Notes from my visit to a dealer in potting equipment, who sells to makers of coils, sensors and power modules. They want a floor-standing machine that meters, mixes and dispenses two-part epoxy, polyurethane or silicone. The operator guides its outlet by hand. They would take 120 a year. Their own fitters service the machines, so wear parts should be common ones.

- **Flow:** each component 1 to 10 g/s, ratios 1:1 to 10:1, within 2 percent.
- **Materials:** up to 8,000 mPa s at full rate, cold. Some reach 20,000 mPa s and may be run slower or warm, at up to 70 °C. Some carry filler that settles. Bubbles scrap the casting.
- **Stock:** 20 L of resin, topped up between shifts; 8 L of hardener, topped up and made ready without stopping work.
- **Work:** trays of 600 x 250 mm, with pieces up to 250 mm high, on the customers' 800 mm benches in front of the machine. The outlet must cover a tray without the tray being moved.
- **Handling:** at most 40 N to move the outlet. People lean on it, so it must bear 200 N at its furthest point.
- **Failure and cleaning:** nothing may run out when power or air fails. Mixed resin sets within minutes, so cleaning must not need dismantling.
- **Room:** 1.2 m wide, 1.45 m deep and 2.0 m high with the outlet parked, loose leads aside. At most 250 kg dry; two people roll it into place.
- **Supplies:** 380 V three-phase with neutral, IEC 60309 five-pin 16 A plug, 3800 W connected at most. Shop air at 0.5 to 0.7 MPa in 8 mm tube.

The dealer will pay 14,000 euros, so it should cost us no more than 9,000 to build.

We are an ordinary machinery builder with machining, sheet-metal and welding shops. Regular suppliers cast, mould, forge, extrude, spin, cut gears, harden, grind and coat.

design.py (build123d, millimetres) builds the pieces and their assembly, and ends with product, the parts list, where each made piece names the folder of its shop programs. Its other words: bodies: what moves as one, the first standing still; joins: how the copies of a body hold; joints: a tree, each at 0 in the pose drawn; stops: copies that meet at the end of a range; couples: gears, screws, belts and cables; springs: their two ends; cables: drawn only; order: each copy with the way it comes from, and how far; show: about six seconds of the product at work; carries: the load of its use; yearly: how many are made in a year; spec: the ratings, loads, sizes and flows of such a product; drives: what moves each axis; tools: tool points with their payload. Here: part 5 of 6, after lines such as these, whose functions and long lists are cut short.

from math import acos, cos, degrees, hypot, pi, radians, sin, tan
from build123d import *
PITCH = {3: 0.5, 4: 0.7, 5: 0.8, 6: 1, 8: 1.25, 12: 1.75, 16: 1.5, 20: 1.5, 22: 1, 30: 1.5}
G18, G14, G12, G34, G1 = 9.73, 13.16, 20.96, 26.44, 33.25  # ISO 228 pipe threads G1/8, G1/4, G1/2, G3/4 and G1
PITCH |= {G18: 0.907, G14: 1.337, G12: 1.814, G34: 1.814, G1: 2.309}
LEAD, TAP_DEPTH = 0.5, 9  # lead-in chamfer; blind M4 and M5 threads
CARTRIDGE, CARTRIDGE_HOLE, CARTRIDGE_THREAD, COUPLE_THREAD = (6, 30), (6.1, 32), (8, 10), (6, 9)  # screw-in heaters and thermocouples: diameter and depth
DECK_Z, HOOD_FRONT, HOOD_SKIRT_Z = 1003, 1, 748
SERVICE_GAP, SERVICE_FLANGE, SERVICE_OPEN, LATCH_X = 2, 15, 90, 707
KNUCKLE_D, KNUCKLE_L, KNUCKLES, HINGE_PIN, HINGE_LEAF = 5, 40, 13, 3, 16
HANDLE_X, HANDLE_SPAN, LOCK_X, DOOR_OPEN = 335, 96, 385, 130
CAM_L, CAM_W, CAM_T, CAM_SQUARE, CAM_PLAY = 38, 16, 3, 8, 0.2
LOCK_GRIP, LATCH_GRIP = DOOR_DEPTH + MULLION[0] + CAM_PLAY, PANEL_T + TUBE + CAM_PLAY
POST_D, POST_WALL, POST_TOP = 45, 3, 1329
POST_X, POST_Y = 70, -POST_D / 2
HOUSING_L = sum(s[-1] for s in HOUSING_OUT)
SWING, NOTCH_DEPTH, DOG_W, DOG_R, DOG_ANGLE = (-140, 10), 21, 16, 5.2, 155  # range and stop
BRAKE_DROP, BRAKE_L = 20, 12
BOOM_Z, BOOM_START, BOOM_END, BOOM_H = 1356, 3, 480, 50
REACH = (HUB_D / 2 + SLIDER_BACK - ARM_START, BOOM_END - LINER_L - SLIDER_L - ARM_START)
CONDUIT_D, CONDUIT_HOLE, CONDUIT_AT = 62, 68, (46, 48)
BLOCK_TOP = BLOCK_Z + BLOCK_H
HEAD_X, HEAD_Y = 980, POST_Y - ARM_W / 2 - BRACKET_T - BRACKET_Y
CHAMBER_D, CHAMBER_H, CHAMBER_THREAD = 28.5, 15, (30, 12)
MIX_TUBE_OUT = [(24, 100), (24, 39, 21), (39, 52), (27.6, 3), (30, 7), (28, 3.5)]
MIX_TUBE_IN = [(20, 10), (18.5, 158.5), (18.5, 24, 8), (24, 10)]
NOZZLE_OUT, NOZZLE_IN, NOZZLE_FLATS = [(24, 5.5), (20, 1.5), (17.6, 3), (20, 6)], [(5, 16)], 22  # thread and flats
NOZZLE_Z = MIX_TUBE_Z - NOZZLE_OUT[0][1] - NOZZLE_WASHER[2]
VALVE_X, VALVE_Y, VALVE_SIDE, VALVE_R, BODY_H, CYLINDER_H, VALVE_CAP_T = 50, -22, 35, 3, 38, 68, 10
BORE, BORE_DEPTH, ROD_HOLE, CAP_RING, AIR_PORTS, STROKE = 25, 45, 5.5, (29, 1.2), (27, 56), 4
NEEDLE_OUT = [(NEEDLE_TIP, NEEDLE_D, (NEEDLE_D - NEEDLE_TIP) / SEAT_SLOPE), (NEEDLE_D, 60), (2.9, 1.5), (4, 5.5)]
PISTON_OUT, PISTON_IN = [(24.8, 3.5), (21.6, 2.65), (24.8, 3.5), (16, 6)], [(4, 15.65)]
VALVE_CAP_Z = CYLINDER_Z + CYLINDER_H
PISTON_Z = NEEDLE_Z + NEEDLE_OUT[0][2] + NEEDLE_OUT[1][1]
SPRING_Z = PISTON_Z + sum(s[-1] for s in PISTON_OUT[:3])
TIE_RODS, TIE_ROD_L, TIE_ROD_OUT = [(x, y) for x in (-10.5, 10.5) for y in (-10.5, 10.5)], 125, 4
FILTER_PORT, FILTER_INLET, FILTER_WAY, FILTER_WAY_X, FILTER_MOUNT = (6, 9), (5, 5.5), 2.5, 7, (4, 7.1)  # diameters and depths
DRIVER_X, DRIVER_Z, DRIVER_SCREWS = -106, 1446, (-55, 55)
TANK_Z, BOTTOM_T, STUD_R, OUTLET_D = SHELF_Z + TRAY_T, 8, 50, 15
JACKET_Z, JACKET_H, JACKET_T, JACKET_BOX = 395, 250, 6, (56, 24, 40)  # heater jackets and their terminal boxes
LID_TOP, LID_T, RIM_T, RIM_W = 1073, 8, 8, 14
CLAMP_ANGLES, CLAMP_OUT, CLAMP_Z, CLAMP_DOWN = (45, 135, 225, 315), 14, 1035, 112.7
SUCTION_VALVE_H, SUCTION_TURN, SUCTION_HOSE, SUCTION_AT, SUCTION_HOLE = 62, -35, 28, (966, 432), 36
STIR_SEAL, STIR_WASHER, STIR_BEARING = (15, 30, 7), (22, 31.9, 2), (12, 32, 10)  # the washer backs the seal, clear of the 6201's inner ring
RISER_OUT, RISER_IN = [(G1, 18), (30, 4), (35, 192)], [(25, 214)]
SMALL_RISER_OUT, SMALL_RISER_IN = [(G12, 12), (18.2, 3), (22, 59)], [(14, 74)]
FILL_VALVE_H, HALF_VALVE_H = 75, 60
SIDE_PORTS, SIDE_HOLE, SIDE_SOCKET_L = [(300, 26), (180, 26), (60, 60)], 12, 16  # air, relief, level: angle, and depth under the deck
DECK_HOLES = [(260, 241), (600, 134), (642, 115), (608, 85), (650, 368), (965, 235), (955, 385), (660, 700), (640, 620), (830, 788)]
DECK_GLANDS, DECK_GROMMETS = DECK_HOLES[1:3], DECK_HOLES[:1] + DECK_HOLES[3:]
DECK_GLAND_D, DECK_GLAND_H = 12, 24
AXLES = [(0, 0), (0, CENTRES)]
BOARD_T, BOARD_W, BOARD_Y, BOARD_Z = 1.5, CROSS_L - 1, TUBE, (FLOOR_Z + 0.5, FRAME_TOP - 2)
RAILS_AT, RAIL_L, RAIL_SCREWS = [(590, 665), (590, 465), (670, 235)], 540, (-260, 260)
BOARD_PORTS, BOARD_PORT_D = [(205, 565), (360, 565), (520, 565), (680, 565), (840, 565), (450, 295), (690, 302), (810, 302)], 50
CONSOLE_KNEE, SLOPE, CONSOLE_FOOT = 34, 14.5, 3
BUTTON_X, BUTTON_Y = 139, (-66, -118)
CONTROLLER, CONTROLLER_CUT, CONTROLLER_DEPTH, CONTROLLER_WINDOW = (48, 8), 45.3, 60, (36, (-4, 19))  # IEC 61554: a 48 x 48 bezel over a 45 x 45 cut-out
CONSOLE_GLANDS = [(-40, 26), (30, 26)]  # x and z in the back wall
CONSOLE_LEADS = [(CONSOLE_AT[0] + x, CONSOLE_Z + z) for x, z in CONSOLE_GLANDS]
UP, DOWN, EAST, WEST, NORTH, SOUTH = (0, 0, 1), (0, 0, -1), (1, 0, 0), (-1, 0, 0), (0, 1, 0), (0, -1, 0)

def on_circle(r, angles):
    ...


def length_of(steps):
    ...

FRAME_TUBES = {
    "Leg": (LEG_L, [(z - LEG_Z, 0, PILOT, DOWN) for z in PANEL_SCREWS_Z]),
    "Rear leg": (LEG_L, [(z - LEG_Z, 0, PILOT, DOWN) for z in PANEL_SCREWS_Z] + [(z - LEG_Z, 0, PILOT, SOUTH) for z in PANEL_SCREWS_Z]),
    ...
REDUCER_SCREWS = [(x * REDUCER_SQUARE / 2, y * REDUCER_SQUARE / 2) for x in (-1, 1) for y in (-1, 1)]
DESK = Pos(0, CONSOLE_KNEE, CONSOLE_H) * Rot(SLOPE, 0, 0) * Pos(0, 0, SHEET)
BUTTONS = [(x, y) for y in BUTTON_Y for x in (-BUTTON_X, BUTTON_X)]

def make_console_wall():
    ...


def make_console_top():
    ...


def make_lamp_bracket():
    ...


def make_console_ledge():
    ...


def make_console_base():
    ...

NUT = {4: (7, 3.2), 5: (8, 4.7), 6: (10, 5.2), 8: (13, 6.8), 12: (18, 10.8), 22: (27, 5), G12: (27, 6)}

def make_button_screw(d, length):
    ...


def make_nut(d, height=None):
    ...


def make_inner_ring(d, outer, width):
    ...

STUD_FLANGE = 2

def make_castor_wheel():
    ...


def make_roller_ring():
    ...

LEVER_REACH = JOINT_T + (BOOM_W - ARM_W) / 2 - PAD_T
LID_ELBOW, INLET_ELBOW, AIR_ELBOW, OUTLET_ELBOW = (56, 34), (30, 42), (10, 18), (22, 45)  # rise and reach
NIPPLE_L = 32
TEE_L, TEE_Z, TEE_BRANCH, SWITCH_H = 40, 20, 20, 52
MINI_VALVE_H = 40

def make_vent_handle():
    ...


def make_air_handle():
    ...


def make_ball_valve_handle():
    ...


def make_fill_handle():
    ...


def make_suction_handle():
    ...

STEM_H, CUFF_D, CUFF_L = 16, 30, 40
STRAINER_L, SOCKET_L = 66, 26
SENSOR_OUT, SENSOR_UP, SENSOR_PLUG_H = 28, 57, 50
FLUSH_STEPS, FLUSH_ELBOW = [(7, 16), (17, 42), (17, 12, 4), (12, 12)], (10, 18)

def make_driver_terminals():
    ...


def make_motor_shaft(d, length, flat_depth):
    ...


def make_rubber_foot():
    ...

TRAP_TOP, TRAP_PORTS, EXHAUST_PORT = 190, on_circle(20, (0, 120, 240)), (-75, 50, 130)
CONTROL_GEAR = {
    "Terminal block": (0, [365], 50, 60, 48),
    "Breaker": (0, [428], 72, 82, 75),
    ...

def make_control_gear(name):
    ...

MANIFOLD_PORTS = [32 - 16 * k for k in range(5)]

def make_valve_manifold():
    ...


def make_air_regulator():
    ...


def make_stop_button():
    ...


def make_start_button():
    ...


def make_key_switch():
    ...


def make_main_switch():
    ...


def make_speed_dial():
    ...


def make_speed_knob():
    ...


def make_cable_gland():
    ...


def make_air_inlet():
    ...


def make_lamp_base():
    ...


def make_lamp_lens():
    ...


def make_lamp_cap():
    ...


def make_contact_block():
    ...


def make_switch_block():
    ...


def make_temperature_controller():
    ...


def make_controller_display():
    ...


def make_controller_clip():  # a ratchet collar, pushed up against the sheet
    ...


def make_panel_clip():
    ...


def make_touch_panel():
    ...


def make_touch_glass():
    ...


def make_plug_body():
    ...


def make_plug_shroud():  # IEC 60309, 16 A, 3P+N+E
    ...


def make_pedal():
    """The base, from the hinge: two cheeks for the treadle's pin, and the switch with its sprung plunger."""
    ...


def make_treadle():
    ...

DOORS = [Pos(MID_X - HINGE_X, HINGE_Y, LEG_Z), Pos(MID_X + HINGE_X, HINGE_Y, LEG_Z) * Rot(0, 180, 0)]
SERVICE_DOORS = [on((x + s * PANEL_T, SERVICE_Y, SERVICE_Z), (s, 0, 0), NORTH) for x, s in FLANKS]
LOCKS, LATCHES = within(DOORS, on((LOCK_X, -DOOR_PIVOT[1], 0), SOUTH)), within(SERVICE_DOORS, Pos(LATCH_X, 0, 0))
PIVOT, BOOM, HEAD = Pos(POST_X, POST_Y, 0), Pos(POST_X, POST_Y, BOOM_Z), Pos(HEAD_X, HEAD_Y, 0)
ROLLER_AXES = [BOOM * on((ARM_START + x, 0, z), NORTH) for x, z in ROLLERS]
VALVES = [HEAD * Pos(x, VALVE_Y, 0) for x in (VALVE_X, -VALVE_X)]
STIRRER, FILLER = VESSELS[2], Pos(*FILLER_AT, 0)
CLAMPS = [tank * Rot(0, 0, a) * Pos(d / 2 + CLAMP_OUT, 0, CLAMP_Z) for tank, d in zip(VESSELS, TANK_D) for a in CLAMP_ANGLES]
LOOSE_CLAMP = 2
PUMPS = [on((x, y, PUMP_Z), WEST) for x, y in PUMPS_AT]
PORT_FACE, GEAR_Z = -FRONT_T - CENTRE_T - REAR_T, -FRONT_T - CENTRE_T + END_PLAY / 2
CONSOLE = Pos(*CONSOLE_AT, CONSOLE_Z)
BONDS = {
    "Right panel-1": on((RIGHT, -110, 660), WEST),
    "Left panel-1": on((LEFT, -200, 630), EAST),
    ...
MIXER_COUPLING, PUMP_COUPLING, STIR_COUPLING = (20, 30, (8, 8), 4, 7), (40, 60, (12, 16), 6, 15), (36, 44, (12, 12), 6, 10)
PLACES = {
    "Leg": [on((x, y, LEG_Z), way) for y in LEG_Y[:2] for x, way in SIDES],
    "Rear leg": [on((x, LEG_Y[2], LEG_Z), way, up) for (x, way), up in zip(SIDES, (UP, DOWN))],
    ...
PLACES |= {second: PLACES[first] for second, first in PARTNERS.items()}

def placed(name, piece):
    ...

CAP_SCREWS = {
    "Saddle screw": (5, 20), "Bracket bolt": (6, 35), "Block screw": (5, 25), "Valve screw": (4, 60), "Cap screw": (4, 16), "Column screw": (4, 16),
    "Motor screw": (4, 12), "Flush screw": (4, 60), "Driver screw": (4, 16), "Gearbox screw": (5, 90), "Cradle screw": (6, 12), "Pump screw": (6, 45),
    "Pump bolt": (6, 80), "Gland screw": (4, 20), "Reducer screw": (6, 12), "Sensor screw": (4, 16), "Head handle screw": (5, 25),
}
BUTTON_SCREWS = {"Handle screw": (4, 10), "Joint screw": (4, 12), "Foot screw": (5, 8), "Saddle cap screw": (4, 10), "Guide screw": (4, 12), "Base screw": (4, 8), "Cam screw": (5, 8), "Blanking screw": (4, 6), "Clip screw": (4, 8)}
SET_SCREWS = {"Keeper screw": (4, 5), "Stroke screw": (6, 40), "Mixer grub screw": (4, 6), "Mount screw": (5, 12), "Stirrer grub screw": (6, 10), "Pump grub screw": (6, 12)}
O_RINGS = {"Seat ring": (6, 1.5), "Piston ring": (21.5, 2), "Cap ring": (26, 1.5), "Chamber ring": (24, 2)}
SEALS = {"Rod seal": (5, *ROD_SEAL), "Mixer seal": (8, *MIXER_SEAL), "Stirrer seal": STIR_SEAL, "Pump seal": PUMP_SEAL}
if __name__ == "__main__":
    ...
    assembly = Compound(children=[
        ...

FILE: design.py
        *placed("PLC", make_control_gear("PLC")),  # PLC
        *placed("Relay block", make_control_gear("Relay block")),  # Relay block
        *placed("Drive supply", make_control_gear("Drive supply")),  # Drive supply
        *placed("End clamp", make_control_gear("End clamp")),  # End clamp
        *placed("Pump driver", make_control_gear("Pump driver")),  # Pump driver
        *placed("Speed controller", make_control_gear("Speed controller")),  # Speed controller
        *placed("Heater contactor", make_control_gear("Heater contactor")),  # Heater contactor
        *placed("Heater relay", make_control_gear("Heater relay")),  # Heater relay
        *placed("Neutral block", make_control_gear("Neutral block")),  # Neutral block
        *placed("Earth block", make_control_gear("Earth block")),  # Earth block
        *placed("Valve manifold", make_valve_manifold()),  # Valve manifold
        *placed("Air regulator", make_air_regulator()),  # Air regulator
        *placed("Console wall", make_console_wall()),  # Console wall
        *placed("Console top", make_console_top()),  # Console top
        *placed("Console base", make_console_base()),  # Console base
        *placed("Console ledge", make_console_ledge()),  # Console ledge
        *placed("Base screw", make_button_screw(*BUTTON_SCREWS["Base screw"])),  # Base screw
        *placed("Rubber foot", make_rubber_foot()),  # Rubber foot
        *placed("Touch panel", make_touch_panel()),  # Touch panel
        *placed("Panel clip", make_panel_clip()),  # Panel clip
        *placed("Stop button", make_stop_button()),  # Stop button
        *placed("Key switch", make_key_switch()),  # Key switch
        *placed("Start button", make_start_button()),  # Start button
        *placed("Main switch", make_main_switch()),  # Main switch
        *placed("Contact block", make_contact_block()),  # Contact block
        *placed("Switch block", make_switch_block()),  # Switch block
        *placed("Temperature controller", make_temperature_controller()),  # Temperature controller
        *placed("Controller clip", make_controller_clip()),  # Controller clip
        *placed("Lamp bracket", make_lamp_bracket()),  # Lamp bracket
        *placed("Lamp base", make_lamp_base()),  # Lamp base
        *placed("Lamp lens", make_lamp_lens()),  # Lamp lens
        *placed("Lamp cap", make_lamp_cap()),  # Lamp cap
        *placed("Speed dial", make_speed_dial()),  # Speed dial
        *placed("Speed knob", make_speed_knob()),  # Speed knob
        *placed("Air inlet", make_air_inlet()),  # Air inlet
        *placed("Exhaust union", make_air_inlet()),  # Exhaust union
        *placed("Cable gland", make_cable_gland()),  # Cable gland
        *placed("Gland nut", make_nut(22)),  # Gland nut
        *placed("Panel nut", make_nut(22)),  # Panel nut
        *placed("Plug body", make_plug_body()),  # Plug body
        *placed("Plug shroud", make_plug_shroud()),  # Plug shroud
        *placed("Pedal", make_pedal()),  # Pedal
        *placed("Treadle", make_treadle()),  # Treadle
        *placed("Castor wheel", make_castor_wheel()),  # Castor wheel
        *placed("Roller ring", make_roller_ring()),  # Roller ring
        *placed("Mixer inner ring", make_inner_ring(8, 22, 7)),  # Mixer inner ring
        *placed("Stirrer inner ring", make_inner_ring(*STIR_BEARING)),  # Stirrer inner ring
        *placed("Mixer motor shaft", make_motor_shaft(8, 20, 0.5)),  # Mixer motor shaft
        *placed("Stirrer motor shaft", make_motor_shaft(12, 36, 1)),  # Stirrer motor shaft
        *placed("Pump motor shaft", make_motor_shaft(16, 44, 1)),  # Pump motor shaft
        *placed("Driver terminals", make_driver_terminals()),  # Driver terminals
        *placed("Vent handle", make_vent_handle()),  # Vent handle
        *placed("Air handle", make_air_handle()),  # Air handle
        *placed("Ball valve handle", make_ball_valve_handle()),  # Ball valve handle
        *placed("Fill handle", make_fill_handle()),  # Fill handle
        *placed("Touch glass", make_touch_glass()),  # Touch glass
        *placed("Suction handle", make_suction_handle()),  # Suction handle
        *placed("Controller display", make_controller_display()),  # Controller display
    ])


# ================================================================ product
def every(*names):
    return [f"{name}-{k + 1}" for name in names for k in range(len(PLACES[name]))]


def share(k, of, *names):
    """The copies that belong to the k-th of several like groups."""
    return [copy for name in names for n in [len(PLACES[name]) // of] for copy in every(name)[k * n:(k + 1) * n]]


def joined(first, second, how):
    """Each copy of the first list with its own copy of the second."""
    first, second = (every(v) if isinstance(v, str) else v for v in (first, second))
    return [[copy, second[k * len(second) // len(first)], how] for k, copy in enumerate(first)]


def bond(copy):
    """Stud, washer and nut that earth a cover."""
    return [every(name)[list(BONDS).index(copy)] for name in ("Bonding stud", "Earth washer", "Earth nut")]


def thread(male, d, at, way, length):
    return {"male": male, "d": d, "pitch": PITCH[d], "from": list(at), "to": list(Vector(at) + Vector(way) * length)}


def male(d, length, z=0, way=DOWN):
    return thread(True, d, (0, 0, z), way, length)


def female(d, length, at=(0, 0, 0), way=UP):
    return thread(False, d, at, way, length)


def made(material, finish, *threads):
    return {"material": material, "finish": finish} | ({"threads": list(threads)} if threads else {})


def bought(name, finish=None, grams=None, *threads, material=None):
    return {k: v for k, v in (("bought", name), ("finish", finish), ("grams", grams), ("threads", list(threads)), ("material", material)) if v}


def valve_threads(d, height, stub):
    return male(d, stub), female(d, round(d * 0.75), (0, 0, height), DOWN)


def coupling_threads(d, length, bores, screw, end):
    return [female(screw, (d - b) / 2, (d / 2, 0, z), WEST) for b, z in zip(bores, (end, length - end))]


S235, DC01, DX51, INOX, FREE_INOX, ALU, CRMO = "mild steel S235", "steel DC01", "galvanised steel DX51D", "stainless steel 304", "stainless steel 303", "aluminium 6061-T6", "alloy steel 42CrMo4"
BLUE, WHITE, ANODISED, STEEL, BLACK, GREY = "#24386e paint", "#e6e6e8 paint", "#1c3fa8 anodised aluminium", "stainless steel", "black plastic", "light grey plastic"
EPDM = "rubber EPDM"  # bears amine hardener and ketone solvent
SHEET_SCREW = bought("TAPPING 4.2x13")
PANEL_THREAD, GLAND_PITCH = male(22, 12), {"pitch": 1.5}
UNITS = {
    "castor": "swivel castor 75 mm with M12 stem, 150 kg",
    "roller": "sealed needle track roller NATR10-X-PP 10 x 30 x 15",
    "lock": "quarter-turn cabinet lock M22 with double-bit insert",
    "latch": "quarter-turn latch M22 with wing knob",
    "hinge": "steel piano hinge 32 x 520 for welding",
    "mixer": "brushless motor 57 mm 48 V 100 W 3000 rpm with Hall sensors",
    "stirrer": "induction gear motor 80 mm 220 V 40 W 30:1",
    "pump": "closed-loop stepper gearmotor 86 mm 48 V 4.5 N m with encoder and 5:1 planetary reducer",
    "pressure": "pressure sensor G1/8 60 bar 24 V with plug",
    "suction": "stainless ball valve G3/4",
    "controller": "PID temperature controller 48 x 48, 24 V 2 W, type K input, 12 V pulse output",
    "pedal": "flat foot switch 24 V",
    "driver": "brushless motor driver 48 V 5 A",
    "vent": "ball valve G1/4, long lever",
    "air": "ball valve G1/4, short lever",
    "ball": "stainless ball valve G1/2",
    "fill": "stainless ball valve G1",
    "screen": "touch panel 10 inch 24 V 8 W",
    "lamp": "signal lamp 50 mm 24 V 2 W with buzzer",
    "knob": "panel potentiometer 22 mm 20 kohm with dial and knob",
    "plug": "mains plug IEC 60309 16 A 380 V 3P+N+E",
}
PIECES = {
    **{name: made(S235, BLUE) for name in (*FRAME_TUBES, "Mullion", "Corner plate", "Post", "Post gusset", "Pump cradle")},
    **{name: made(DX51, "zinc steel") for name in ("Floor", "Tank tray", "Electrical plate")},
    **{name: made(DC01, BLUE) for name in ("Hood", "Hood end")},
    **{name: made(DC01, WHITE) for name in ("Left panel", "Right panel", "Rear panel", "Door", "Service door")},
    **{name: made(INOX, STEEL) for name in (
        "Worktop", "Worktop corner", "Boom hub", "Boom", "Joint plate", "Small shell", "Large shell", "Small bottom", "Large bottom",
        "Small collar", "Large collar", "Small rim", "Large rim", "Small lid", "Large lid", "Clevis", "Funnel", "Small funnel", "Filler base", "Filler neck", "Solvent shell", "Tank hanger",
        "Stirrer housing", "Stirrer shaft", "Paddle rod", "Stirrer blade", "Coupling guard", "Motor pillar", "Console wall", "Console top", "Console base", "Console ledge", "Lamp bracket")},
    "Inner boom": made("structural steel S355", "zinc steel"),
    "Valve body": made(FREE_INOX, STEEL),
    "Filter foot": made(ALU, "#707276 anodised aluminium"),
    "Mixer shaft": made("stainless steel 420", STEEL),
    **{name: made(ALU, "aluminium") for name in ("Saddle foot", "Saddle", "Saddle cap", "Head bracket", "Head plate", "Motor mount", "Hose guide", "Flush spacer", "Filter cap", "Flush clip", "Pivot spacer", "Stirrer spacer", "Pump gland")},
    **{name: made(ALU, ANODISED) for name in ("Air cylinder", "Mixer column")},
    **{name: made(CRMO, "steel") for name in ("Spindle", "Pump front plate", "Pump centre plate", "Pump port plate", "Pump shaft", "Idler shaft")},
    **{f"{size} gasket": bought(f"EPDM round cord 5 mm, {length} mm long", "black rubber", grams, material=EPDM) for size, length, grams in (("Small", 434, 10), ("Large", 685, 15))},
    "Pump gear": made("case-hardening steel 16MnCr5", "steel"),
    "Worktop core": made("plywood", "plywood"),
    **{name: made("phosphor bronze", "bronze") for name in ("Clamp pad", "Pivot bush", "Needle guide")},
    "Liner": made("brass C360", "brass"),
    "Tail slider": made("acetal (POM)", "white plastic"),
    "Valve spring": made("spring steel", "steel"),
    "Pivot housing": made(S235, BLUE, female(8, 4, (0, -POST_D / 2, HOUSING_L - BRAKE_DROP), NORTH)),
    "Riser": made(INOX, STEEL, male(*RISER_OUT[0], 0, UP)),
    "Small riser": made(INOX, STEEL, male(*SMALL_RISER_OUT[0], 0, UP)),
    "Cylinder cap": made(ALU, ANODISED, female(6, VALVE_CAP_T)),
    "Mixing block": made(ALU, ANODISED, female(*CHAMBER_THREAD)),
    "Mixing tube": made(FREE_INOX, STEEL, male(*MIX_TUBE_OUT[4], length_of(MIX_TUBE_OUT[:5])), female(*MIX_TUBE_IN[0])),
    "Nozzle": made(FREE_INOX, STEEL, male(*NOZZLE_OUT[-1], length_of(NOZZLE_OUT))),
    "Needle": made("stainless steel 420", STEEL, male(*NEEDLE_OUT[-1], length_of(NEEDLE_OUT))),
    "Piston": made("brass C360", "brass", female(*PISTON_IN[0])),
    # screws, pins, bearings and seals
    **{name: SHEET_SCREW for name in ("Floor screw", "Tray screw", "Hood screw", "Panel screw", "Plate screw")},
    "Gear screw": bought("TAPPING 4.2x9.5"),
    "Worktop screw": bought("TAPPING 4.2x16"),
    **{name: bought(f"{standard} M{d}x{length}", STEEL) for standard, screws in (("ISO4762", CAP_SCREWS), ("ISO7380", BUTTON_SCREWS), ("ISO4026", SET_SCREWS)) for name, (d, length) in screws.items()},
    "Brake screw": bought("set screw M8x12 with brass tip and locking patch", STEEL, 4, male(8, BRAKE_L - 2)),
    "Brake nut": bought("plain steel thin nut M8 for welding", BLUE, 3, female(8, 4), material=S235),  # the wall is tapped through it after welding
    "Foot nut": bought("ISO4032 M12"),
    "Bracket nut": bought("ISO4032 M6"),
    "Stroke nut": bought("sealing lock nut M6 with polyamide ring", STEEL, 3, female(6, NUT[6][1])),
    "Nozzle washer": bought("sealing washer DIN 7603 A 20x24x1.5", "aluminium", 0.5, material="aluminium 1050-H14"),
    "Tank nut": bought("ISO7040 M8"),
    "Hanger nut": bought("ISO7040 M8"),
    "Pump nut": bought("ISO7040 M6"),
    "Earth nut": bought("ISO4032 M5"),
    "Tie rod": bought(f"ROD M4x{TIE_ROD_L}"),
    "Tie nut": bought("ISO4032 M4"),
    "Earth washer": bought("toothed lock washer DIN 6798 A 5.3", "zinc steel", 0.3),
    "Bonding stud": bought("flanged earth weld stud M5 A2", STEEL, 4, male(5, 9, STUD_FLANGE, UP), material=INOX),
    "Earth stud": bought("STUD M5x12"),
    "Clinch nut": bought("CLINCH M6"),
    "Door nut": bought("weld nut DIN 929 M8", "steel", 6, female(8, NUT[8][1]), material=S235),
    "Door pivot": bought("pivot screw M8 with 6 mm pin", "zinc steel", 12, male(8, 7.5)),
    "Door bush": bought("flanged nylon bush 6 x 8", BLACK, 1, material="PA6"),
    "Panel nut": bought("panel nut M22x1", "zinc steel", 9, female(22, NUT[22][1])),
    "Tank stud": bought("weld stud M8x16 A2", STEEL, 6, male(8, 15, 1, UP), material=INOX),
    "Hanger stud": bought("large-flange weld stud M8x14 steel", "steel", 8, male(8, 14, STUD_FLANGE, UP), material=S235),
    "Hub pin": bought("spring pin ISO 8752 6x30", STEEL, 5),
    "Bolt sleeve": bought("stainless spacer sleeve 6.4 x 10 x 18", STEEL, 7),
    "Slider pin": bought("hardened dowel pin ISO 8734 10 m6 x 28", "steel", 17),
    "Roller pin": bought("hardened dowel pin ISO 8734 10 m6 x 20", "steel", 12),
    "Roller core": bought(UNITS["roller"], "steel", 20),
    "Roller ring": bought(UNITS["roller"], "steel", 45),
    "Clevis pin": bought("spring pin ISO 8752 8x20", STEEL, 5),
    "Pump dowel": bought("ISO2338 6x40"),
    "Pump key": bought("parallel key DIN 6885 4x4x12", "steel", 1.5),
    **{name: bought(f"circlip DIN {size}", finish, grams) | {"flexible": True} for name, size, finish, grams in (
        ("Circlip", "471 25x1.2", "blackened steel", 2), ("Shaft circlip", "471 12x1", STEEL, 0.5), ("Bore circlip", "472 32x1.2", STEEL, 2))},
    "Seal washer": bought("support washer DIN 988 S 22x32x2", "steel", 6),
    "Swing bolt": bought("eye bolt DIN 444 M8 A2", STEEL, 26, male(8, 26, 46)),
    "Eye nut": bought("eye nut DIN 582 M8 A2", STEEL, 45, female(8, 8.5)),
    **{f"{name} {part} ring": bought(f"BEARING {size}") for name, size in (("Mixer", 608), ("Stirrer", 6201)) for part in ("inner", "outer")},
    "Pump bush": bought("wrapped PTFE-lined stainless bush 12x14x15", STEEL, 5),
    **{name: bought(f"ORING {inner}x{cord}", material="rubber NBR" if name in ("Piston ring", "Cap ring") else EPDM) for name, (inner, cord) in O_RINGS.items()},
    **{name: bought("shaft seal {}x{}x{}, EPDM case with PTFE lip, 10 bar".format(*SEALS[name]), "black rubber", 4, material=EPDM) for name in ("Stirrer seal", "Pump seal")},
    "Rod seal": bought("spring-energised PTFE rod seal {}x{}x{}, 200 bar".format(*SEALS["Rod seal"]), BLACK, 1, material="PTFE"),
    "Mixer seal": bought("spring-energised PTFE rotary seal {}x{}x{}, 150 bar".format(*SEALS["Mixer seal"]), BLACK, 0.6, material="PTFE"),
    "Grommet": bought("rubber grommet 22 x 16", "black rubber", 2, material="rubber NBR"),
    "Conduit grommet": bought("rubber grommet 68 x 64", "black rubber", 6, material="rubber NBR"),
    "Hose grommet": bought("rubber grommet 36 x 30", "black rubber", 4, material="rubber NBR"),
    "Sight gasket": bought("flat gasket 18 x 22 x 2", "black rubber", 0.3, material=EPDM),
    "Plate grommet": bought("rubber multi-cable grommet 50 with sealing inserts", "black rubber", 12, material=EPDM),
    "Worktop seal": bought("neutral-cure silicone sealant", "dark grey rubber", 6, material="silicone"),
    # hardware
    "Castor": bought(UNITS["castor"], "zinc steel", 350, male(12, 14, 0, UP)),
    "Castor wheel": bought(UNITS["castor"], "#a02020 plastic", 180),
    "Levelling foot": bought("levelling foot M12 x 110, 60 mm pad", "zinc steel", 220, male(12, 100, 28, UP)),
    "Door handle": bought("bar handle 96 mm", STEEL, 70, *[female(4, 12, (s * HANDLE_SPAN / 2, 0, 0)) for s in (-1, 1)]),
    "Lock housing": bought(UNITS["lock"], "chrome", 45, PANEL_THREAD | GLAND_PITCH),
    "Lock insert": bought(UNITS["lock"], "chrome", 40, female(5, TAP_DEPTH, (0, 0, -LOCK_GRIP - CAM_T))),
    "Latch housing": bought(UNITS["latch"], "chrome", 45, PANEL_THREAD | GLAND_PITCH),
    "Latch wing": bought(UNITS["latch"], "chrome", 60, female(5, TAP_DEPTH, (0, 0, -LATCH_GRIP - CAM_T))),
    "Lock nut": bought("lock nut M22x1.5", "zinc steel", 9, female(22, NUT[22][1]) | GLAND_PITCH),
    "Lock cam": bought("flat cam 38 mm with 8 mm square for quarter-turn locks", "zinc steel", 15),
    "Hinge leaf": bought(UNITS["hinge"], WHITE, 110, material=DC01),
    "Hinge flap": bought(UNITS["hinge"], WHITE, 80, material=DC01),
    "Warning sign": bought("self-adhesive PVC warning sign 180 x 180", "#d8c010 plastic", 20, material="PVC"),
    "Tube plug": bought("ribbed tube plug 40 x 20", BLACK, 5, material="LDPE"),
    "Head handle": bought("glass-filled PA6 bridge handle, 120 mm between holes for M5 screws", BLACK, 95, material="PA6"),
    **{f"{name} cover": bought(f"self-adhesive silicone foam 4 mm, {size}", "dark grey rubber", grams, material="silicone") for name, size, grams in (
        ("Stay", "98 x 50", 5), ("Valve", "33 x 128", 4), ("Tube", "171 long, cut to the mixing tube", 18))},
    "Lock lever": bought("ratchet clamping lever M6", BLACK, 40, male(6, LEVER_REACH + 1, 3)),
    # drives
    "Mixer motor": bought(UNITS["mixer"], "dark grey paint", 780),
    "Mixer motor shaft": bought(UNITS["mixer"], "steel", 27),
    "Mixer coupling": bought("jaw coupling 20 x 30, bores 8 and 8", "aluminium", 20, *coupling_threads(*MIXER_COUPLING)),
    "Mixer rotor": bought("moulded PP dynamic mixer rotor 17 x 160 on a stainless core, M5", "white plastic", 32, male(5, 8, 0, UP)),  # its soft tips may wipe the tube; running tightens its thread
    "Mixer driver": bought(UNITS["driver"], "#34363c paint", 380, *[female(4, 9, (0, z, 0)) for z in DRIVER_SCREWS]),
    "Driver terminals": bought(UNITS["driver"], "#b9d8b0 plastic", 20),
    "Stirrer motor": bought(UNITS["stirrer"], "#4c5056 paint", 2730),
    "Stirrer motor shaft": bought(UNITS["stirrer"], "steel", 74),
    "Stirrer coupling": bought("Oldham coupling 36 x 44, bores 12 and 12, 10 N m, for 1.5 mm and 2 degrees", "aluminium", 100, *coupling_threads(*STIR_COUPLING)),
    "Pump motor": bought(UNITS["pump"], "black paint", 4500, *[female(6, 12, (x, y, 0)) for x, y in REDUCER_SCREWS]),
    "Pump motor shaft": bought(UNITS["pump"], "steel", 146),
    "Pump coupling": bought("Oldham coupling 40 x 60, bores 12 and 16, 18 N m, for 2 mm and 2 degrees", "aluminium", 160, *coupling_threads(*PUMP_COUPLING)),
    "Vacuum pump": bought("oil-free vacuum pump 220 V 180 W with trap and rubber mounts", "grey paint", 5200, *[female(G14, 11, (x, y, TRAP_TOP), DOWN) for x, y in TRAP_PORTS]),
    # valves and fittings
    "Vent valve": bought(UNITS["vent"], "chrome", 60, *valve_threads(G14, MINI_VALVE_H, 8)),
    "Vent handle": bought(UNITS["vent"], "#c0282e plastic", 6),
    "Air valve": bought(UNITS["air"], "chrome", 60, *valve_threads(G14, MINI_VALVE_H, 8)),
    "Air handle": bought(UNITS["air"], "#2038a8 plastic", 4),
    "Ball valve": bought(UNITS["ball"], STEEL, 190, *valve_threads(G12, HALF_VALVE_H, 12)),
    "Ball valve handle": bought(UNITS["ball"], "#c89018 plastic", 15),
    "Fill valve": bought(UNITS["fill"], STEEL, 450, *valve_threads(G1, FILL_VALVE_H, 10)),
    "Fill handle": bought(UNITS["fill"], "#2038a8 plastic", 25),
    "Suction valve": bought(UNITS["suction"], STEEL, 290, *valve_threads(G34, SUCTION_VALVE_H, 8)),
    "Suction handle": bought(UNITS["suction"], "#2038a8 plastic", 25),
    "Suction elbow": bought("stainless swivel elbow G3/4 with tail for 22 mm hose", STEEL, 170, male(G34, 14)),
    "Hose tail": bought("nylon hose tail G1/4 for 22 mm hose", "white plastic", 20, male(G14, 9), material="PA6"),
    "Hose clamp": bought("worm-drive hose clip DIN 3017 20-32", STEEL, 18),
    "Bleed valve": bought("stainless bleed valve G1/4 with knurled screw", STEEL, 40, male(G14, 8)),
    "Strainer": bought("stainless Y strainer G1/2", STEEL, 210, male(G12, 12), female(G12, 14, (0, 0, STRAINER_L), DOWN)),
    "Weld socket": bought("weld socket G1/2", STEEL, 70, female(G12, 14, (0, 0, SOCKET_L), DOWN), material=INOX),
    "Side socket": bought("weld socket G1/4", STEEL, 24, female(G14, 11, (0, 0, SIDE_SOCKET_L), DOWN), material=INOX),
    "Level switch": bought("optical level sensor G1/4 24 V with glass tip", STEEL, 80, male(G14, 9)),
    "Outlet elbow": bought("stainless swivel hose elbow G1/2", STEEL, 110, male(G12, 12)),
    "Outlet tee": bought("stainless swivel hose tee G1/2", STEEL, 150, male(G12, 12)),
    "Lid elbow": bought("stainless swivel hose elbow G1/4, long", STEEL, 110, male(G14, 8)),
    "Inlet elbow": bought("stainless swivel hose elbow G1/4", STEEL, 50, male(G14, 8)),
    "Air fitting": bought("push-in fitting G1/4 for 6 mm tube", "chrome", 14, male(G14, 8)),
    "Air elbow": bought("swivel push-in elbow M5 for 4 mm tube", "chrome", 6, male(5, 4)),
    "Vacuum valve": bought("in-line solenoid valve G1/4 24 V 5 W, normally shut, tight both ways", "brass", 160, male(G14, 9), female(G14, 11, (0, 0, SWITCH_H), DOWN)),
    "Pump tee": bought("stainless street tee G1/4, 250 bar", STEEL, 70, male(G14, 9), female(G14, 11, (0, 0, TEE_L), DOWN), female(G14, 11, (TEE_BRANCH, 0, TEE_Z), WEST)),
    "Pressure switch": bought("flush-diaphragm pressure switch G1/4 24 V, opens at 40 bar", STEEL, 90, male(G14, 9)),
    "Bypass valve": bought("stainless in-line relief valve G1/4, opens at 45 bar", STEEL, 85, male(G14, 9)),
    "Hose nipple": bought("stainless hose nipple G1/4", STEEL, 45, male(G14, 9)),
    "Relief valve": bought("relief valve G1/4 0.25 MPa", "#c0282e plastic", 35, male(G14, 8)),
    "Level probe": bought("capacitive level sensor G1/4 24 V, high and low point", STEEL, 180, male(G14, 8)),
    "Check valve": bought("stainless swivel check valve G1/8 for 6 mm tube", STEEL, 90, male(G18, 7)),
    "Sensor elbow": bought("stainless swivel gauge elbow G1/8", STEEL, 70, male(G18, 7), female(G18, 9, (SENSOR_UP, 0, SENSOR_OUT), WEST)),
    "Port plug": bought("stainless screw plug DIN 908 G1/8", STEEL, 6, male(G18, 7)),
    "Pressure sensor": bought(UNITS["pressure"], "brass", 110, male(G18, 7)),
    "Sensor plug": bought(UNITS["pressure"], BLACK, 15),
    "Sight glass": bought("borosilicate sight glass tube 22 x 2 x 94, 16 bar", "clear", 26, material="glass"),
    "Filter element": bought("sintered bronze filter element 11 x 85, 40 um, M6", "#d0b038 bronze", 40, male(FILTER_PORT[0], 7)),
    "Flush valve": bought("in-line PTFE solenoid valve 24 V 3 W, normally shut, M6 and M5", "white plastic", 40, male(FILTER_PORT[0], 7), female(5, 6, (0, 0, length_of(FLUSH_STEPS)), DOWN)),
    "Flush elbow": bought("stainless swivel elbow M5 for 6 mm tube", STEEL, 10, male(5, 4)),
    "Liquid sensor": bought("capacitive sight-glass level sensor 24 V", "#3c3c42 plastic", 25),
    "Valve manifold": bought("manifold of five 3/2 solenoid valves 24 V 2 W", "aluminium", 600),
    "Air regulator": bought("air filter and twin regulator G1/4, 0.5 and 0.2 MPa, with gauges, outlet block and pressure switch", "grey paint", 700),
    # heating, to 80 C
    "Small heater": bought("insulated clip-on silicone band heater 140 x 250, 220 V 500 W, with thermal cut-out 95 C", "#b0482c rubber", 450, material="silicone"),
    "Large heater": bought("insulated clip-on silicone band heater 220 x 250, 220 V 800 W, with thermal cut-out 95 C", "#b0482c rubber", 680, material="silicone"),
    "Cartridge heater": bought("screw-in cartridge heater 6 x 30, M8, 220 V 80 W, with thermal fuse and an earth lead on its sheath", STEEL, 12, male(CARTRIDGE_THREAD[0], CARTRIDGE_THREAD[1] - 2)),
    "Hose cuff": bought("end cuff G1/4 of a heated PTFE hose 8 mm x 3.2 m, 220 V 240 W, with earthed braid, type K thermocouple and thermal cut-out 95 C", BLACK, 70, male(G14, 9)),
    "Thermocouple": bought("screw-in type K thermocouple M6", STEEL, 6, male(COUPLE_THREAD[0], COUPLE_THREAD[1] - 2)),
    "Tank thermocouple": bought("immersion type K thermocouple G1/4", STEEL, 30, male(G14, BOTTOM_T)),
    "Temperature controller": bought(UNITS["controller"], "#5a5e68 plastic", 110),
    "Controller display": bought(UNITS["controller"], "#161c30 plastic", 2),
    "Controller clip": bought("ratchet mounting clip for 48 x 48 instruments", "white plastic", 6),
    "Heater contactor": bought("clip-on contactor 4-pole 380 V 12 A, coil 24 V", GREY, 360),
    "Heater relay": bought("clip-on solid-state relay 220 V 10 A with heat sink and fuse, input 4 to 32 V", BLACK, 110),
    "Neutral block": bought("clip-on neutral terminal block, 10 ways", "#2a5caa plastic", 80),
    "Earth block": bought("clip-on earth terminal block, 10 ways", "green-yellow plastic", 80),
    # controls
    "DIN rail": bought("DIN rail 35 x 7.5 x 540", "zinc steel", 170),
    "Terminal block": bought("clip-on terminal blocks 4 mm2 with earth terminal", GREY, 110),
    "Breaker": bought("clip-on residual-current circuit breaker (RCBO) 4-pole C10 30 mA 380 V", "white plastic", 440),
    "Contactor": bought("clip-on contactor 12 A, coil 24 V", GREY, 350),
    "Safety relay": bought("clip-on safety relay 24 V", "yellow plastic", 190),
    "Control supply": bought("clip-on power supply 220 V to 24 V 120 W", "aluminium", 600),
    "PLC": bought("clip-on PLC 24 V, 24 inputs, 16 outputs, two pulse axes", GREY, 550),
    "Relay block": bought("clip-on block of four relays 24 V 6 A", "#2a5caa plastic", 200),
    "Drive supply": bought("clip-on power supply 220 V to 48 V 480 W", "aluminium", 1500),
    "End clamp": bought("screw end clamp for DIN rail", GREY, 10),
    "Pump driver": bought("clip-on closed-loop stepper driver 48 V 6 A", BLACK, 580),
    "Speed controller": bought("clip-on speed controller 220 V 90 W", GREY, 220),
    "Touch panel": bought(UNITS["screen"], "#b4b8bc plastic", 800),
    "Touch glass": bought(UNITS["screen"], "#5c6478 plastic", 100),
    "Panel clip": bought("panel mounting clip", BLACK, 2),
    "Stop button": bought("emergency stop mushroom button 22 mm", "#e0384c plastic", 35, PANEL_THREAD),
    "Start button": bought("push button 22 mm", "#18905c plastic", 18, PANEL_THREAD),
    "Key switch": bought("key switch 22 mm", "chrome", 50, PANEL_THREAD),
    "Main switch": bought("rotary main switch 22 mm 20 A", "#c0282e plastic", 45, PANEL_THREAD),
    "Contact block": bought("two-pole switch contact block with M22 collar", BLACK, 35, female(22, 12)),
    "Switch block": bought("four-pole switch contact block 380 V 20 A with M22 collar", BLACK, 110, female(22, 12)),
    "Lamp base": bought(UNITS["lamp"], "#d8d4c4 plastic", 70, PANEL_THREAD),
    "Lamp lens": bought(UNITS["lamp"], "#80142c plastic", 35),
    "Lamp cap": bought(UNITS["lamp"], "#d8d4c4 plastic", 10),
    "Speed dial": bought(UNITS["knob"], "aluminium", 25, PANEL_THREAD),
    "Speed knob": bought(UNITS["knob"], BLACK, 5),
    "Cable gland": bought("cable gland M22x1.5 with strain relief and an insert to suit", BLACK, 14, PANEL_THREAD | GLAND_PITCH),
    **{name: bought("push-in bulkhead union M22x1.5 for 8 mm tube", "chrome", 40, PANEL_THREAD | GLAND_PITCH) for name in ("Air inlet", "Exhaust union")},
    "Gland nut": bought("gland lock nut M22x1.5", "zinc steel", 9, female(22, NUT[22][1]) | GLAND_PITCH),
    "Deck gland": bought("nickel-plated cable gland M12x1.5", "chrome", 12, male(DECK_GLAND_D, 7) | GLAND_PITCH),
    "Deck nut": bought("gland lock nut M12x1.5", "chrome", 3, female(DECK_GLAND_D, 3) | GLAND_PITCH),
    "Rubber foot": bought("FOOT 20x3"),
    "Plug body": bought(UNITS["plug"], "#dcdcd6 plastic", 110),
    "Plug shroud": bought(UNITS["plug"], "#cc3048 plastic", 70),
    "Pedal": bought(UNITS["pedal"], "zinc steel", 55),
    "Treadle": bought(UNITS["pedal"], "#8c98a8 paint", 45),
}
for name, piece in PIECES.items():
    if "bought" not in piece:
        piece["folder"] = name.lower().replace(" ", "_")

# ---------------------------------------------------------------- bodies and joins
LEGS = every("Leg", "Rear leg")
SHELLS, COLLARS, BOTTOMS, RIMS, GASKETS, LIDS = (every(f"Small {name}", f"Large {name}") for name in ("shell", "collar", "bottom", "rim", "gasket", "lid"))
LOOSE_BOLT = [every(name)[LOOSE_CLAMP] for name in ("Swing bolt", "Eye nut")]
HEAD_HEATING = share(1, 2, "Cartridge heater", "Thermocouple")
BODIES = {
    "frame": ["Leg-1"],
    "boom": every("Spindle", "Circlip", "Boom hub", "Hub pin", "Boom", "Liner", "Clamp pad", "Joint plate", "Joint screw", "Saddle foot", "Foot screw", "Saddle", "Saddle screw", "Saddle cap", "Saddle cap screw"),
    "lever": ["Lock lever-1"],
    "head": every(
        "Inner boom", "Tail slider", "Slider pin", "Roller pin", "Roller core", "Tube plug", "Head bracket", "Head plate", "Bracket bolt", "Bolt sleeve", "Bracket nut", "Block screw", "Mixing block", "Blanking screw", "Valve body", "Seat ring",
        "Rod seal", "Needle guide", "Air cylinder", "Valve screw", "Valve spring", "Cap ring", "Cylinder cap", "Cap screw", "Stroke screw", "Stroke nut", "Air elbow", "Inlet elbow", "Check valve",
        "Port plug", "Sensor elbow", "Pressure sensor", "Sensor plug", "Mixer column", "Column screw", "Chamber ring", "Mixer seal", "Mixer outer ring", "Motor mount", "Mount screw", "Mixer motor", "Motor screw",
        "Hose guide", "Guide screw", "Mixing tube", "Nozzle washer", "Nozzle", "Head handle", "Head handle screw", "Stay cover", "Valve cover", "Tube cover", "Mixer driver", "Driver terminals", "Driver screw", "Flush spacer", "Flush screw",
        "Filter foot", "Sight gasket", "Sight glass", "Filter element", "Filter cap", "Tie rod", "Tie nut", "Flush valve", "Flush elbow", "Flush clip", "Clip screw", "Liquid sensor", "Sensor screw") + HEAD_HEATING,
    "mixer": every("Mixer shaft", "Mixer inner ring", "Mixer rotor", "Mixer coupling", "Mixer grub screw", "Mixer motor shaft"),
    "stirrer": every("Stirrer shaft", "Paddle rod", "Shaft circlip", "Stirrer blade", "Stirrer inner ring", "Stirrer coupling", "Stirrer grub screw", "Stirrer motor shaft"),
    "lid bolt": LOOSE_BOLT,
    "tail roller": ["Roller ring-1"],
    "front roller": ["Roller ring-2"],
}
for k, (part, hand) in enumerate((("A", "left"), ("B", "right"))):
    BODIES[f"needle {part}"] = share(k, 2, "Needle", "Piston", "Piston ring")
    BODIES[f"pump {part}"] = share(k, 2, "Pump shaft", "Pump coupling", "Pump grub screw", "Pump motor shaft") + share(2 * k, 4, "Pump gear", "Pump key")
    BODIES[f"idler {part}"] = share(k, 2, "Idler shaft") + share(2 * k + 1, 4, "Pump gear", "Pump key")
    BODIES[f"{hand} door"] = share(k, 2, "Door", "Door nut", "Door pivot", "Door handle", "Handle screw", "Lock housing") + share(k, 4, "Lock nut") + bond(f"Door-{k + 1}")
    BODIES[f"{hand} door lock"] = share(k, 2, "Lock insert") + share(k, 4, "Lock cam", "Cam screw")
    BODIES[f"{hand} service door"] = share(k, 2, "Service door", "Hinge flap", "Latch housing") + share(k + 2, 4, "Lock nut")
    BODIES[f"{hand} latch"] = share(k, 2, "Latch wing") + share(k + 2, 4, "Lock cam", "Cam screw")

# Machine screws and the needles' threads take thread lock, pipe threads take sealant, and the ground pump plates anaerobic flange sealant.
JOINS = [
    # MAG welds of the frame
    *[[rail, LEGS[k + row], "weld"] for k in (0, 1) for name, rows in (("Short rail", (0, 2)), ("Long rail", (2, 4))) for rail in share(k, 2, name) for row in rows],
    *[[rail, leg, "weld"] for rail in every("Door rail") for leg in LEGS[:2]],
    *joined("Door rail", "Mullion", "weld"),
    *[[f"Cross rail-{n}", other, "weld"] for rails, others in (((1, 5, 6), LEGS[2:4]), ((4, 7), LEGS[4:]), ((2, 3), ("Long rail-1", "Long rail-4"))) for n in rails for other in others],
    *joined("Corner plate", [LEGS[k] for k in (0, 1, 5, 4)], "weld"),
    *joined(every("Post gusset", "Pivot housing"), "Post", "weld"),
    *joined(["Cross rail-5", LEGS[2], "Cross rail-6", "Short rail-2"], "Post gusset", "weld"),
    # TIG welds, dressed flush on collars and worktop; door nuts are projection welded, hinges spot welded, studs stud welded
    *joined("Hood end", "Hood", "weld"),
    *joined("Door nut", "Door", "weld"),
    *joined("Hinge leaf", every("Left panel", "Right panel"), "weld"),
    *joined("Hinge flap", "Service door", "weld"),
    *joined("Bonding stud", list(BONDS), "weld"),
    *joined("Worktop corner", "Worktop", "weld"),
    *joined("Brake nut", "Pivot housing", "weld"),
    *joined("Boom", "Boom hub", "weld"),
    *joined(BOTTOMS, SHELLS, "weld"),
    *joined(COLLARS, SHELLS, "weld"),
    *joined(RIMS, COLLARS, "weld"),
    *joined("Clevis", COLLARS, "weld"),
    *joined("Tank stud", BOTTOMS, "weld"),
    *joined("Weld socket", BOTTOMS, "weld"),
    *joined(every("Filler base", "Side socket", "Tank hanger"), "Solvent shell", "weld"),
    *joined("Filler neck", "Filler base", "weld"),
    *joined("Hanger stud", "Hood", "weld"),
    *joined(every("Stirrer housing", "Coupling guard", "Motor pillar"), "Large lid", "weld"),
    *joined(every("Stirrer blade", "Stirrer shaft"), "Paddle rod", "weld"),
    *joined(every("Funnel", "Small funnel"), every("Riser", "Small riser"), "weld"),
    *joined(every("Console top", "Console ledge", "Lamp bracket"), "Console wall", "weld"),
    *joined("Spindle", "Boom hub", "glue"),  # retaining compound, beside the cross pin
    *joined("Stirrer inner ring", "Stirrer shaft", "glue"),  # retaining compound, between shoulder and circlip
    *joined("Worktop core", "Worktop", "glue"),
    *joined(every("Worktop", "Hood", "Post"), "Worktop seal", "glue"),
    *joined("Warning sign", "Hood", "glue"),
    *joined(every("Stay cover", "Tube cover"), ["Head bracket-1", "Mixing tube-1"], "glue"),
    *joined("Valve cover", [f"{part}-{n}" for n in (1, 2) for part in ("Valve body", "Air cylinder", "Air cylinder")], "glue"),
    *joined("Rubber foot", "Console base", "glue"),
    *joined(every("Rubber foot", "Pedal", "Plug body"), "Worktop", "rests"),
    # Spring pins, dowels, bushes, seals, clinch parts, the ribbed plug and the splined knob are sold oversize, and drawn at their seats' size
    *joined("Clinch nut", "Floor", "press"),
    *joined("Earth stud", "Electrical plate", "press"),
    *joined("Door bush", [f"Door rail-{n}" for n in (1, 2, 2, 1)], "press"),
    *joined("Hub pin", "Spindle", "press"),
    *joined(every("Slider pin", "Roller pin", "Tube plug"), "Inner boom", "press"),
    *joined("Clevis pin", "Clevis", "press"),
    *joined("Mixer inner ring", "Mixer shaft", "press"),
    *joined("Mixer seal", "Mixing block", "press"),
    *joined("Stirrer seal", "Stirrer housing", "press"),
    *joined("Pump bush", [f"Pump {plate} plate-{n}" for n in (1, 2) for plate in ("front", "port")], "press"),
    *joined("Pump dowel", "Pump front plate", "press"),
    *joined("Pump gear", [f"{shaft} shaft-{n}" for n in (1, 2) for shaft in ("Pump", "Idler")], "press"),
    *joined(every("Grommet", "Conduit grommet", "Hose grommet"), "Hood", "snap"),
    *joined("Plate grommet", "Electrical plate", "snap"),
    *joined("Panel clip", "Touch panel", "clamp"),
    *joined("Controller clip", "Temperature controller", "clamp"),
    *joined(every("Small heater", "Large heater"), SHELLS, "clamp"),
    *joined("Hose clamp", ["Suction elbow-1", "Hose tail-1"], "clamp"),
    *joined("Touch glass", "Touch panel", "glue"),
    *joined("Speed knob", "Speed dial", "press"),
    *[[copy, f"DIN rail-{gear[0] + 1}", "clamp"] for name, gear in CONTROL_GEAR.items() for copy in every(name)],
]


# ---------------------------------------------------------------- joints
def joint(name, kind, base, moves, at, axis, **more):
    return {"name": name, "type": kind, "on": base, "moves": moves, "at": list(at), "axis": list(axis), **more}


def point(place, x=0, y=0, z=0):
    return tuple((place * Pos(x, y, z)).position)

JOINTS = [
    joint("swing", "hinge", "frame", "boom", point(BOOM), UP, range=list(SWING), holds_by=["Brake screw-1", "Boom hub-1"]),
    joint("lock", "screw", "boom", "lever", point(PLACES["Lock lever"][0]), SOUTH, range=[0, 180], pitch=PITCH[6]),  # half a turn frees the boom; it can be screwed right out
    joint("reach", "slide", "boom", "head", point(BOOM, BOOM_END), EAST, range=list(REACH), after={"lock": 180}, holds_by=["Clamp pad-1", "Inner boom-1"]),  # the pad follows the lever by 0.5
    *[joint(name, "hinge", "head", name, point(axis), NORTH) for name, axis in zip(("tail roller", "front roller"), ROLLER_AXES)],
    joint("mixer", "hinge", "head", "mixer", point(HEAD, z=BLOCK_TOP), DOWN),
    joint("stirrer", "hinge", "frame", "stirrer", point(STIRRER, z=LID_TOP), UP),
    joint("lid bolt", "hinge", "frame", "lid bolt", point(CLAMPS[LOOSE_CLAMP]), Plane(CLAMPS[LOOSE_CLAMP]).y_dir, range=[-CLAMP_DOWN, 0], holds_by="hand"),
]
for k, hand in enumerate(("left", "right")):
    door, lock, service, latch = (f"{hand} {name}" for name in ("door", "door lock", "service door", "latch"))
    JOINTS += [
        joint(door, "hinge", "frame", door, point(DOORS[k]), (DOWN, UP)[k], range=[0, DOOR_OPEN], after={lock: 90}, holds_by=[f"Lock cam-{k + 1}", "Mullion-1"]),
        joint(lock, "hinge", door, lock, point(LOCKS[k]), (SOUTH, NORTH)[k], range=[0, 90], holds_by=share(k, 2, "Lock housing", "Lock insert")),
        joint(service, "hinge", "frame", service, point(SERVICE_DOORS[k], z=KNUCKLE_D / 2), (UP, DOWN)[k], range=[0, SERVICE_OPEN], after={latch: 90}, holds_by=[f"Lock cam-{k + 3}", LEGS[4 + k]]),
        joint(latch, "hinge", service, latch, point(LATCHES[k]), EAST, range=[0, 90], holds_by=share(k, 2, "Latch housing", "Latch wing")),
    ]
STOPS = [
    *[{"joint": "swing", "at": end, "between": ["Boom hub-1", "Pivot housing-1"]} for end in SWING],
    {"joint": "reach", "at": REACH[0], "between": ["Tail slider-1", "Boom hub-1"]},
    {"joint": "reach", "at": REACH[1], "between": ["Tail slider-1", "Liner-1"]},
]
DRIVES = [
    {"joint": "mixer", "by": every("Mixer motor", "Mixer motor shaft"), "rated": 0.32, "peak": 0.6, "speed": 18000},
    {"joint": "stirrer", "by": every("Stirrer motor", "Stirrer motor shaft"), "rated": 6, "peak": 8, "speed": 270},
]
COUPLES, SPRINGS, FLOWS = [], [], []
for k, part in enumerate("AB"):
    JOINTS += [
        joint(f"valve {part}", "slide", "head", f"needle {part}", point(VALVES[k], z=PISTON_Z), UP, range=[0, STROKE]),
        joint(f"pump {part}", "hinge", "frame", f"pump {part}", point(PUMPS[k], z=GEAR_Z), WEST),
        joint(f"idler {part}", "hinge", "frame", f"idler {part}", point(PUMPS[k], *AXLES[1], GEAR_Z), WEST),
    ]
    STOPS += [
        {"joint": f"valve {part}", "at": 0, "between": share(k, 2, "Needle", "Valve body")},
        {"joint": f"valve {part}", "at": STROKE, "between": share(k, 2, "Piston", "Stroke screw")},
    ]
    DRIVES += [
        {"joint": f"valve {part}", "by": share(k, 2, "Air cylinder", "Piston"), "rated": 235, "peak": 330, "speed": 60},  # 0.5 and 0.7 MPa
        {"joint": f"pump {part}", "by": share(k, 2, "Pump motor", "Pump motor shaft"), "rated": 8, "peak": 18, "speed": 660},  # 110 rpm is 12 g/s
    ]
    COUPLES.append({"follows": f"idler {part}", "drive": f"pump {part}", "ratio": -1, "between": share(k, 2, "Pump gear")[::-1]})
    SPRINGS.append({"copy": f"Valve spring-{k + 1}", "from": [f"needle {part}", point(VALVES[k], z=SPRING_Z)], "to": ["head", point(VALVES[k], z=VALVE_CAP_Z)]})
    FLOWS.append({"of": "resin", "bar": 30, "in": point(PLACES["Inlet elbow"][k], INLET_ELBOW[1] - 3, 0, INLET_ELBOW[0]), "out": point(HEAD, z=NOZZLE_Z + 2), "open": {f"valve {part}": STROKE}, "shut": {f"valve {part}": 0}, "bore": 2})


# ---------------------------------------------------------------- cables and hoses
def cable(d, finish, frame=(), boom=(), head=(), door=()):
    """A smooth run through points on the frame, the boom, the head (these from the mixer's axis) or a door."""
    stations = [("frame", Vector(p)) for p in frame] + [("boom", Vector(p)) for p in boom] + [("head", Vector(point(HEAD, *p))) for p in head] + [(body, Vector(p)) for body, p in door]
    ways = [(b[1] - a[1]).normalized() for a, b in zip(stations, stations[1:])]
    spans = [(b[1] - a[1]).length for a, b in zip(stations, stations[1:])]
    tangents = [ways[0], *[(a * n + b * m).normalized() for a, b, m, n in zip(ways, ways[1:], spans, spans[1:])], ways[-1]]
    return {"d": d, "finish": finish, "through": [[body, [round(v, 1) for v in p], [round(v, 3) for v in t]] for (body, p), t in zip(stations, tangents)]}


# The conduit's centre line, with its slope in degrees. It slides through the deck and the saddle: 130 mm from under the deck and the slack of its bows cover the reach; here its points are fixed
CONDUIT = (
    [(*CONDUIT_AT, 870, 90), (*CONDUIT_AT, 1020, 90), (36, 46, 1120, 92), (34, 44, 1225, 86), (55, 40, 1320, 68)],
    [(150, 4, 1428, 25), (222, POST_Y, 1454, 6), (310, POST_Y, 1457, 2), (400, POST_Y, 1462, 6)],
    [(-115, 44, 1640, 4), (10, 36, 1622, -20)],
)


def to_head(d, finish, lane, cabinet, head):
    """A line from the cabinet along its lane in the conduit to the head."""
    a, b = lane
    frame, boom, arch = ([(x - a * sin(radians(s)), y + b, z + a * cos(radians(s))) for x, y, z, s in part] for part in CONDUIT)
    return cable(d, finish, [*cabinet, (80 - a, 80 + b, 795), *frame], boom, [*arch, *head])


def terminal(name, x=0, depth=30, copy=0, far=False):
    """From a terminal of the control gear, out into the wiring lane between the rails, or away from it."""
    rail, places, _, height, _ = CONTROL_GEAR[name]
    way = (1 if rail else -1) * (-1 if far else 1)
    return [(places[copy] + x, BOARD_Y - depth, RAILS_AT[rail][1] + way * (height / 2 + out)) for out in (0, 8)]


def wire(start, end, finish, d=3, taut=False):
    """A short cable between two terminals, bowed out between them."""
    a, b = Vector(start[1]), Vector(end[1])
    bow = (a - Vector(start[0]) + b - Vector(end[0])).Z
    level = (max if bow > 0 else min)(a.Z, b.Z) + bow if bow else BOARD_PORTS[0][1]
    side = max(-16, min(16, (b.X - a.X) / 2.5))
    runs = (side, 2.5 * side) if taut and abs(b.X - a.X) > 120 else (side,)
    return cable(d, finish, [*start, *[(a.X + run, a.Y, level) for run in runs], *[(b.X - run, b.Y, level) for run in runs[::-1]], *end[::-1]])


def port(k, x=0, z=0):
    """Through a port of the electrical plate, into the wet bay."""
    return [(BOARD_PORTS[k][0] + x, BOARD_Y + y, BOARD_PORTS[k][1] + z) for y in (-8, 12)]


def deck(k):
    return [(*DECK_HOLES[k], DECK_Z + z) for z in ((-70, -10, DECK_GLAND_H, DECK_GLAND_H + 8) if DECK_HOLES[k] in DECK_GLANDS else (-70, -10, 12))]


def end(name, k, at, way, lead=20):
    """The last two points of a run that ends on a copy, at a point of the piece."""
    return [point(PLACES[name][k], *(Vector(at) + Vector(way) * s)) for s in (lead, 0)]


def lug(copy):
    return end("Earth nut", list(BONDS).index(copy), (3, 0, NUT[5][1]), UP)


def earth(k, far=False):
    return terminal("Terminal block", -22 + 5 * (k % 4), 12 + 6 * (k // 4), far=far)


def solenoid(k, depth):
    return end("Valve manifold", 0, (MANIFOLD_PORTS[k], -35, depth), SOUTH, 12)[::-1]


def air_outlet(y, z):
    return end("Air regulator", 0, (-50, y, z), WEST, 12)[::-1]


def union(name, k):
    return end(name, k, (0, 0, -12), DOWN)


def shifted(points, x=0, y=0, z=0):
    return [(a + x, b + y, c + z) for a, b, c in points]


def spout(name, k, size, lead=20):
    return end(name, k, (size[1], 0, size[0]), EAST, lead)


def nipple(k):
    return end("Hose nipple", k, (0, 0, NIPPLE_L), UP)


def cuff(k):
    return end("Hose cuff", k, (0, 0, CUFF_L), UP, 12)[::-1]


def flush_coil(k):
    return on_head(end("Flush valve", k, (0, (-1) ** k * FLUSH_STEPS[1][0] / 2, 26), (0, (-1) ** k, 0), 8))


def trap(k):
    return end("Vacuum valve", k, (0, 0, SWITCH_H), UP, 30)


def contact(k, pole):
    """To the side of a button's contact block, under the touch panel."""
    x, y = BUTTONS[k]
    inward = -x / BUTTON_X
    return [point(CONSOLE * DESK, x + inward * out, y + back + 5 * pole, -drop) for out, back, drop in ((60, 50, 50), (24, 0, 39), (14.5, 0, 39))]


POLES = (-1, 1)


def core(k, pole):
    """The place of a pair's core round the touch panel's cable."""
    return on_circle(4.3, [60 * k + 15 * pole])[0]


def on_head(points):
    return shifted(points, -HEAD_X, -HEAD_Y)


def into_console(k, lane):
    """From the wet bay through the hood's grommet and a gland, to under the temperature controllers."""
    x, z = CONSOLE_LEADS[k][0] + lane[0], CONSOLE_LEADS[k][1] + lane[1]
    return [(x, 100 + lane[1], 700), (x, 80 + lane[1], z - 26), *[(x, y, z) for y in (25, -30, -84, -95)]]


def to_console(d, lane, start, inside, finish=GREY):
    return cable(d, finish, [*start, (810, 5, 586), *port(4, lane[0], 10 + lane[1]), *into_console(0, lane), *inside])


def under_desk(lane):
    return point(CONSOLE, CONSOLE_GLANDS[0][0] + lane[0], CONSOLE_KNEE + 10, CONSOLE_GLANDS[0][1] + lane[1])


BUNDLE = on_circle(2.6, range(0, 360, 60)) + on_circle(5.2, range(0, 360, 30))


def controller(k, x, y=0):
    """To a pair of terminals on the back of a temperature controller."""
    return end("Temperature controller", k, (x, y, -CONTROLLER_DEPTH), DOWN, 8)


def jacket_leads(name, k, d, pole):
    return end(name, k, (8 * pole, -d / 2 - JACKET_T - JACKET_BOX[1] / 2, (JACKET_H - JACKET_BOX[2]) / 2), DOWN)


def stem(name, k, pole=0):
    return end(name, k, (2 * pole, 0, STEM_H), UP, 6)


def sheath(k):
    return end("Cartridge heater", k, (0, 2, STEM_H), UP, 6)


def cuff_leads(k, place):
    return end("Hose cuff", k, (CUFF_D / 2, 0, CUFF_L - 14 + 6 * place), EAST, 12)


def down_the_head(k, lane):
    """From the conduit's mouth, behind a valve, to the back of its wing."""
    x = (-1) ** k * (VALVE_X + 6) + lane
    return [(44, 36 + lane, 1592), *([(x, 26, 1520)], [(10, 44 + lane, 1552), (-42, 36 + lane, 1490)])[k], (x, 24, 1400), (x, 28, 1330)]


def heater_lead(zone, pole):
    """A heater's live lead from its solid-state relay, or its neutral."""
    start = terminal("Heater relay", 0, 78, zone) if pole > 0 else terminal("Neutral block", 5.5 * zone - 22, 50)
    u, v = (2.5 * c for c in BUNDLE[2 * zone + (pole > 0)])
    x, z = BOARD_PORTS[6][0] + u, BOARD_PORTS[6][1] + v
    run, colour = [*start, (x + (start[0][0] - x) / 3, -14 + v, z), *port(6, u, v)], "brown plastic" if pole > 0 else "blue plastic"
    if zone >= len(HEATER_WAYS):
        k = zone - len(HEATER_WAYS)
        return to_head(2.5, colour, (9.5, 3.5 * (pole / 2 + 2 * k - 1)), [*run, (x - 20, 78, 360 + v), (480, 70 + 2 * pole, 450 + 6 * k), (270, 150 + 2 * pole, 600 + 6 * k), (140, 120 + 2 * pole, 725 + 6 * k)],
                       [*down_the_head(k, 3 * pole), *on_head(stem("Cartridge heater", 2 + k, pole))])
    way, leads = HEATER_WAYS[zone]
    return cable(2.5, colour, [*run, *shifted(way, 2 * pole, 0, 2 * pole), *leads(pole)])
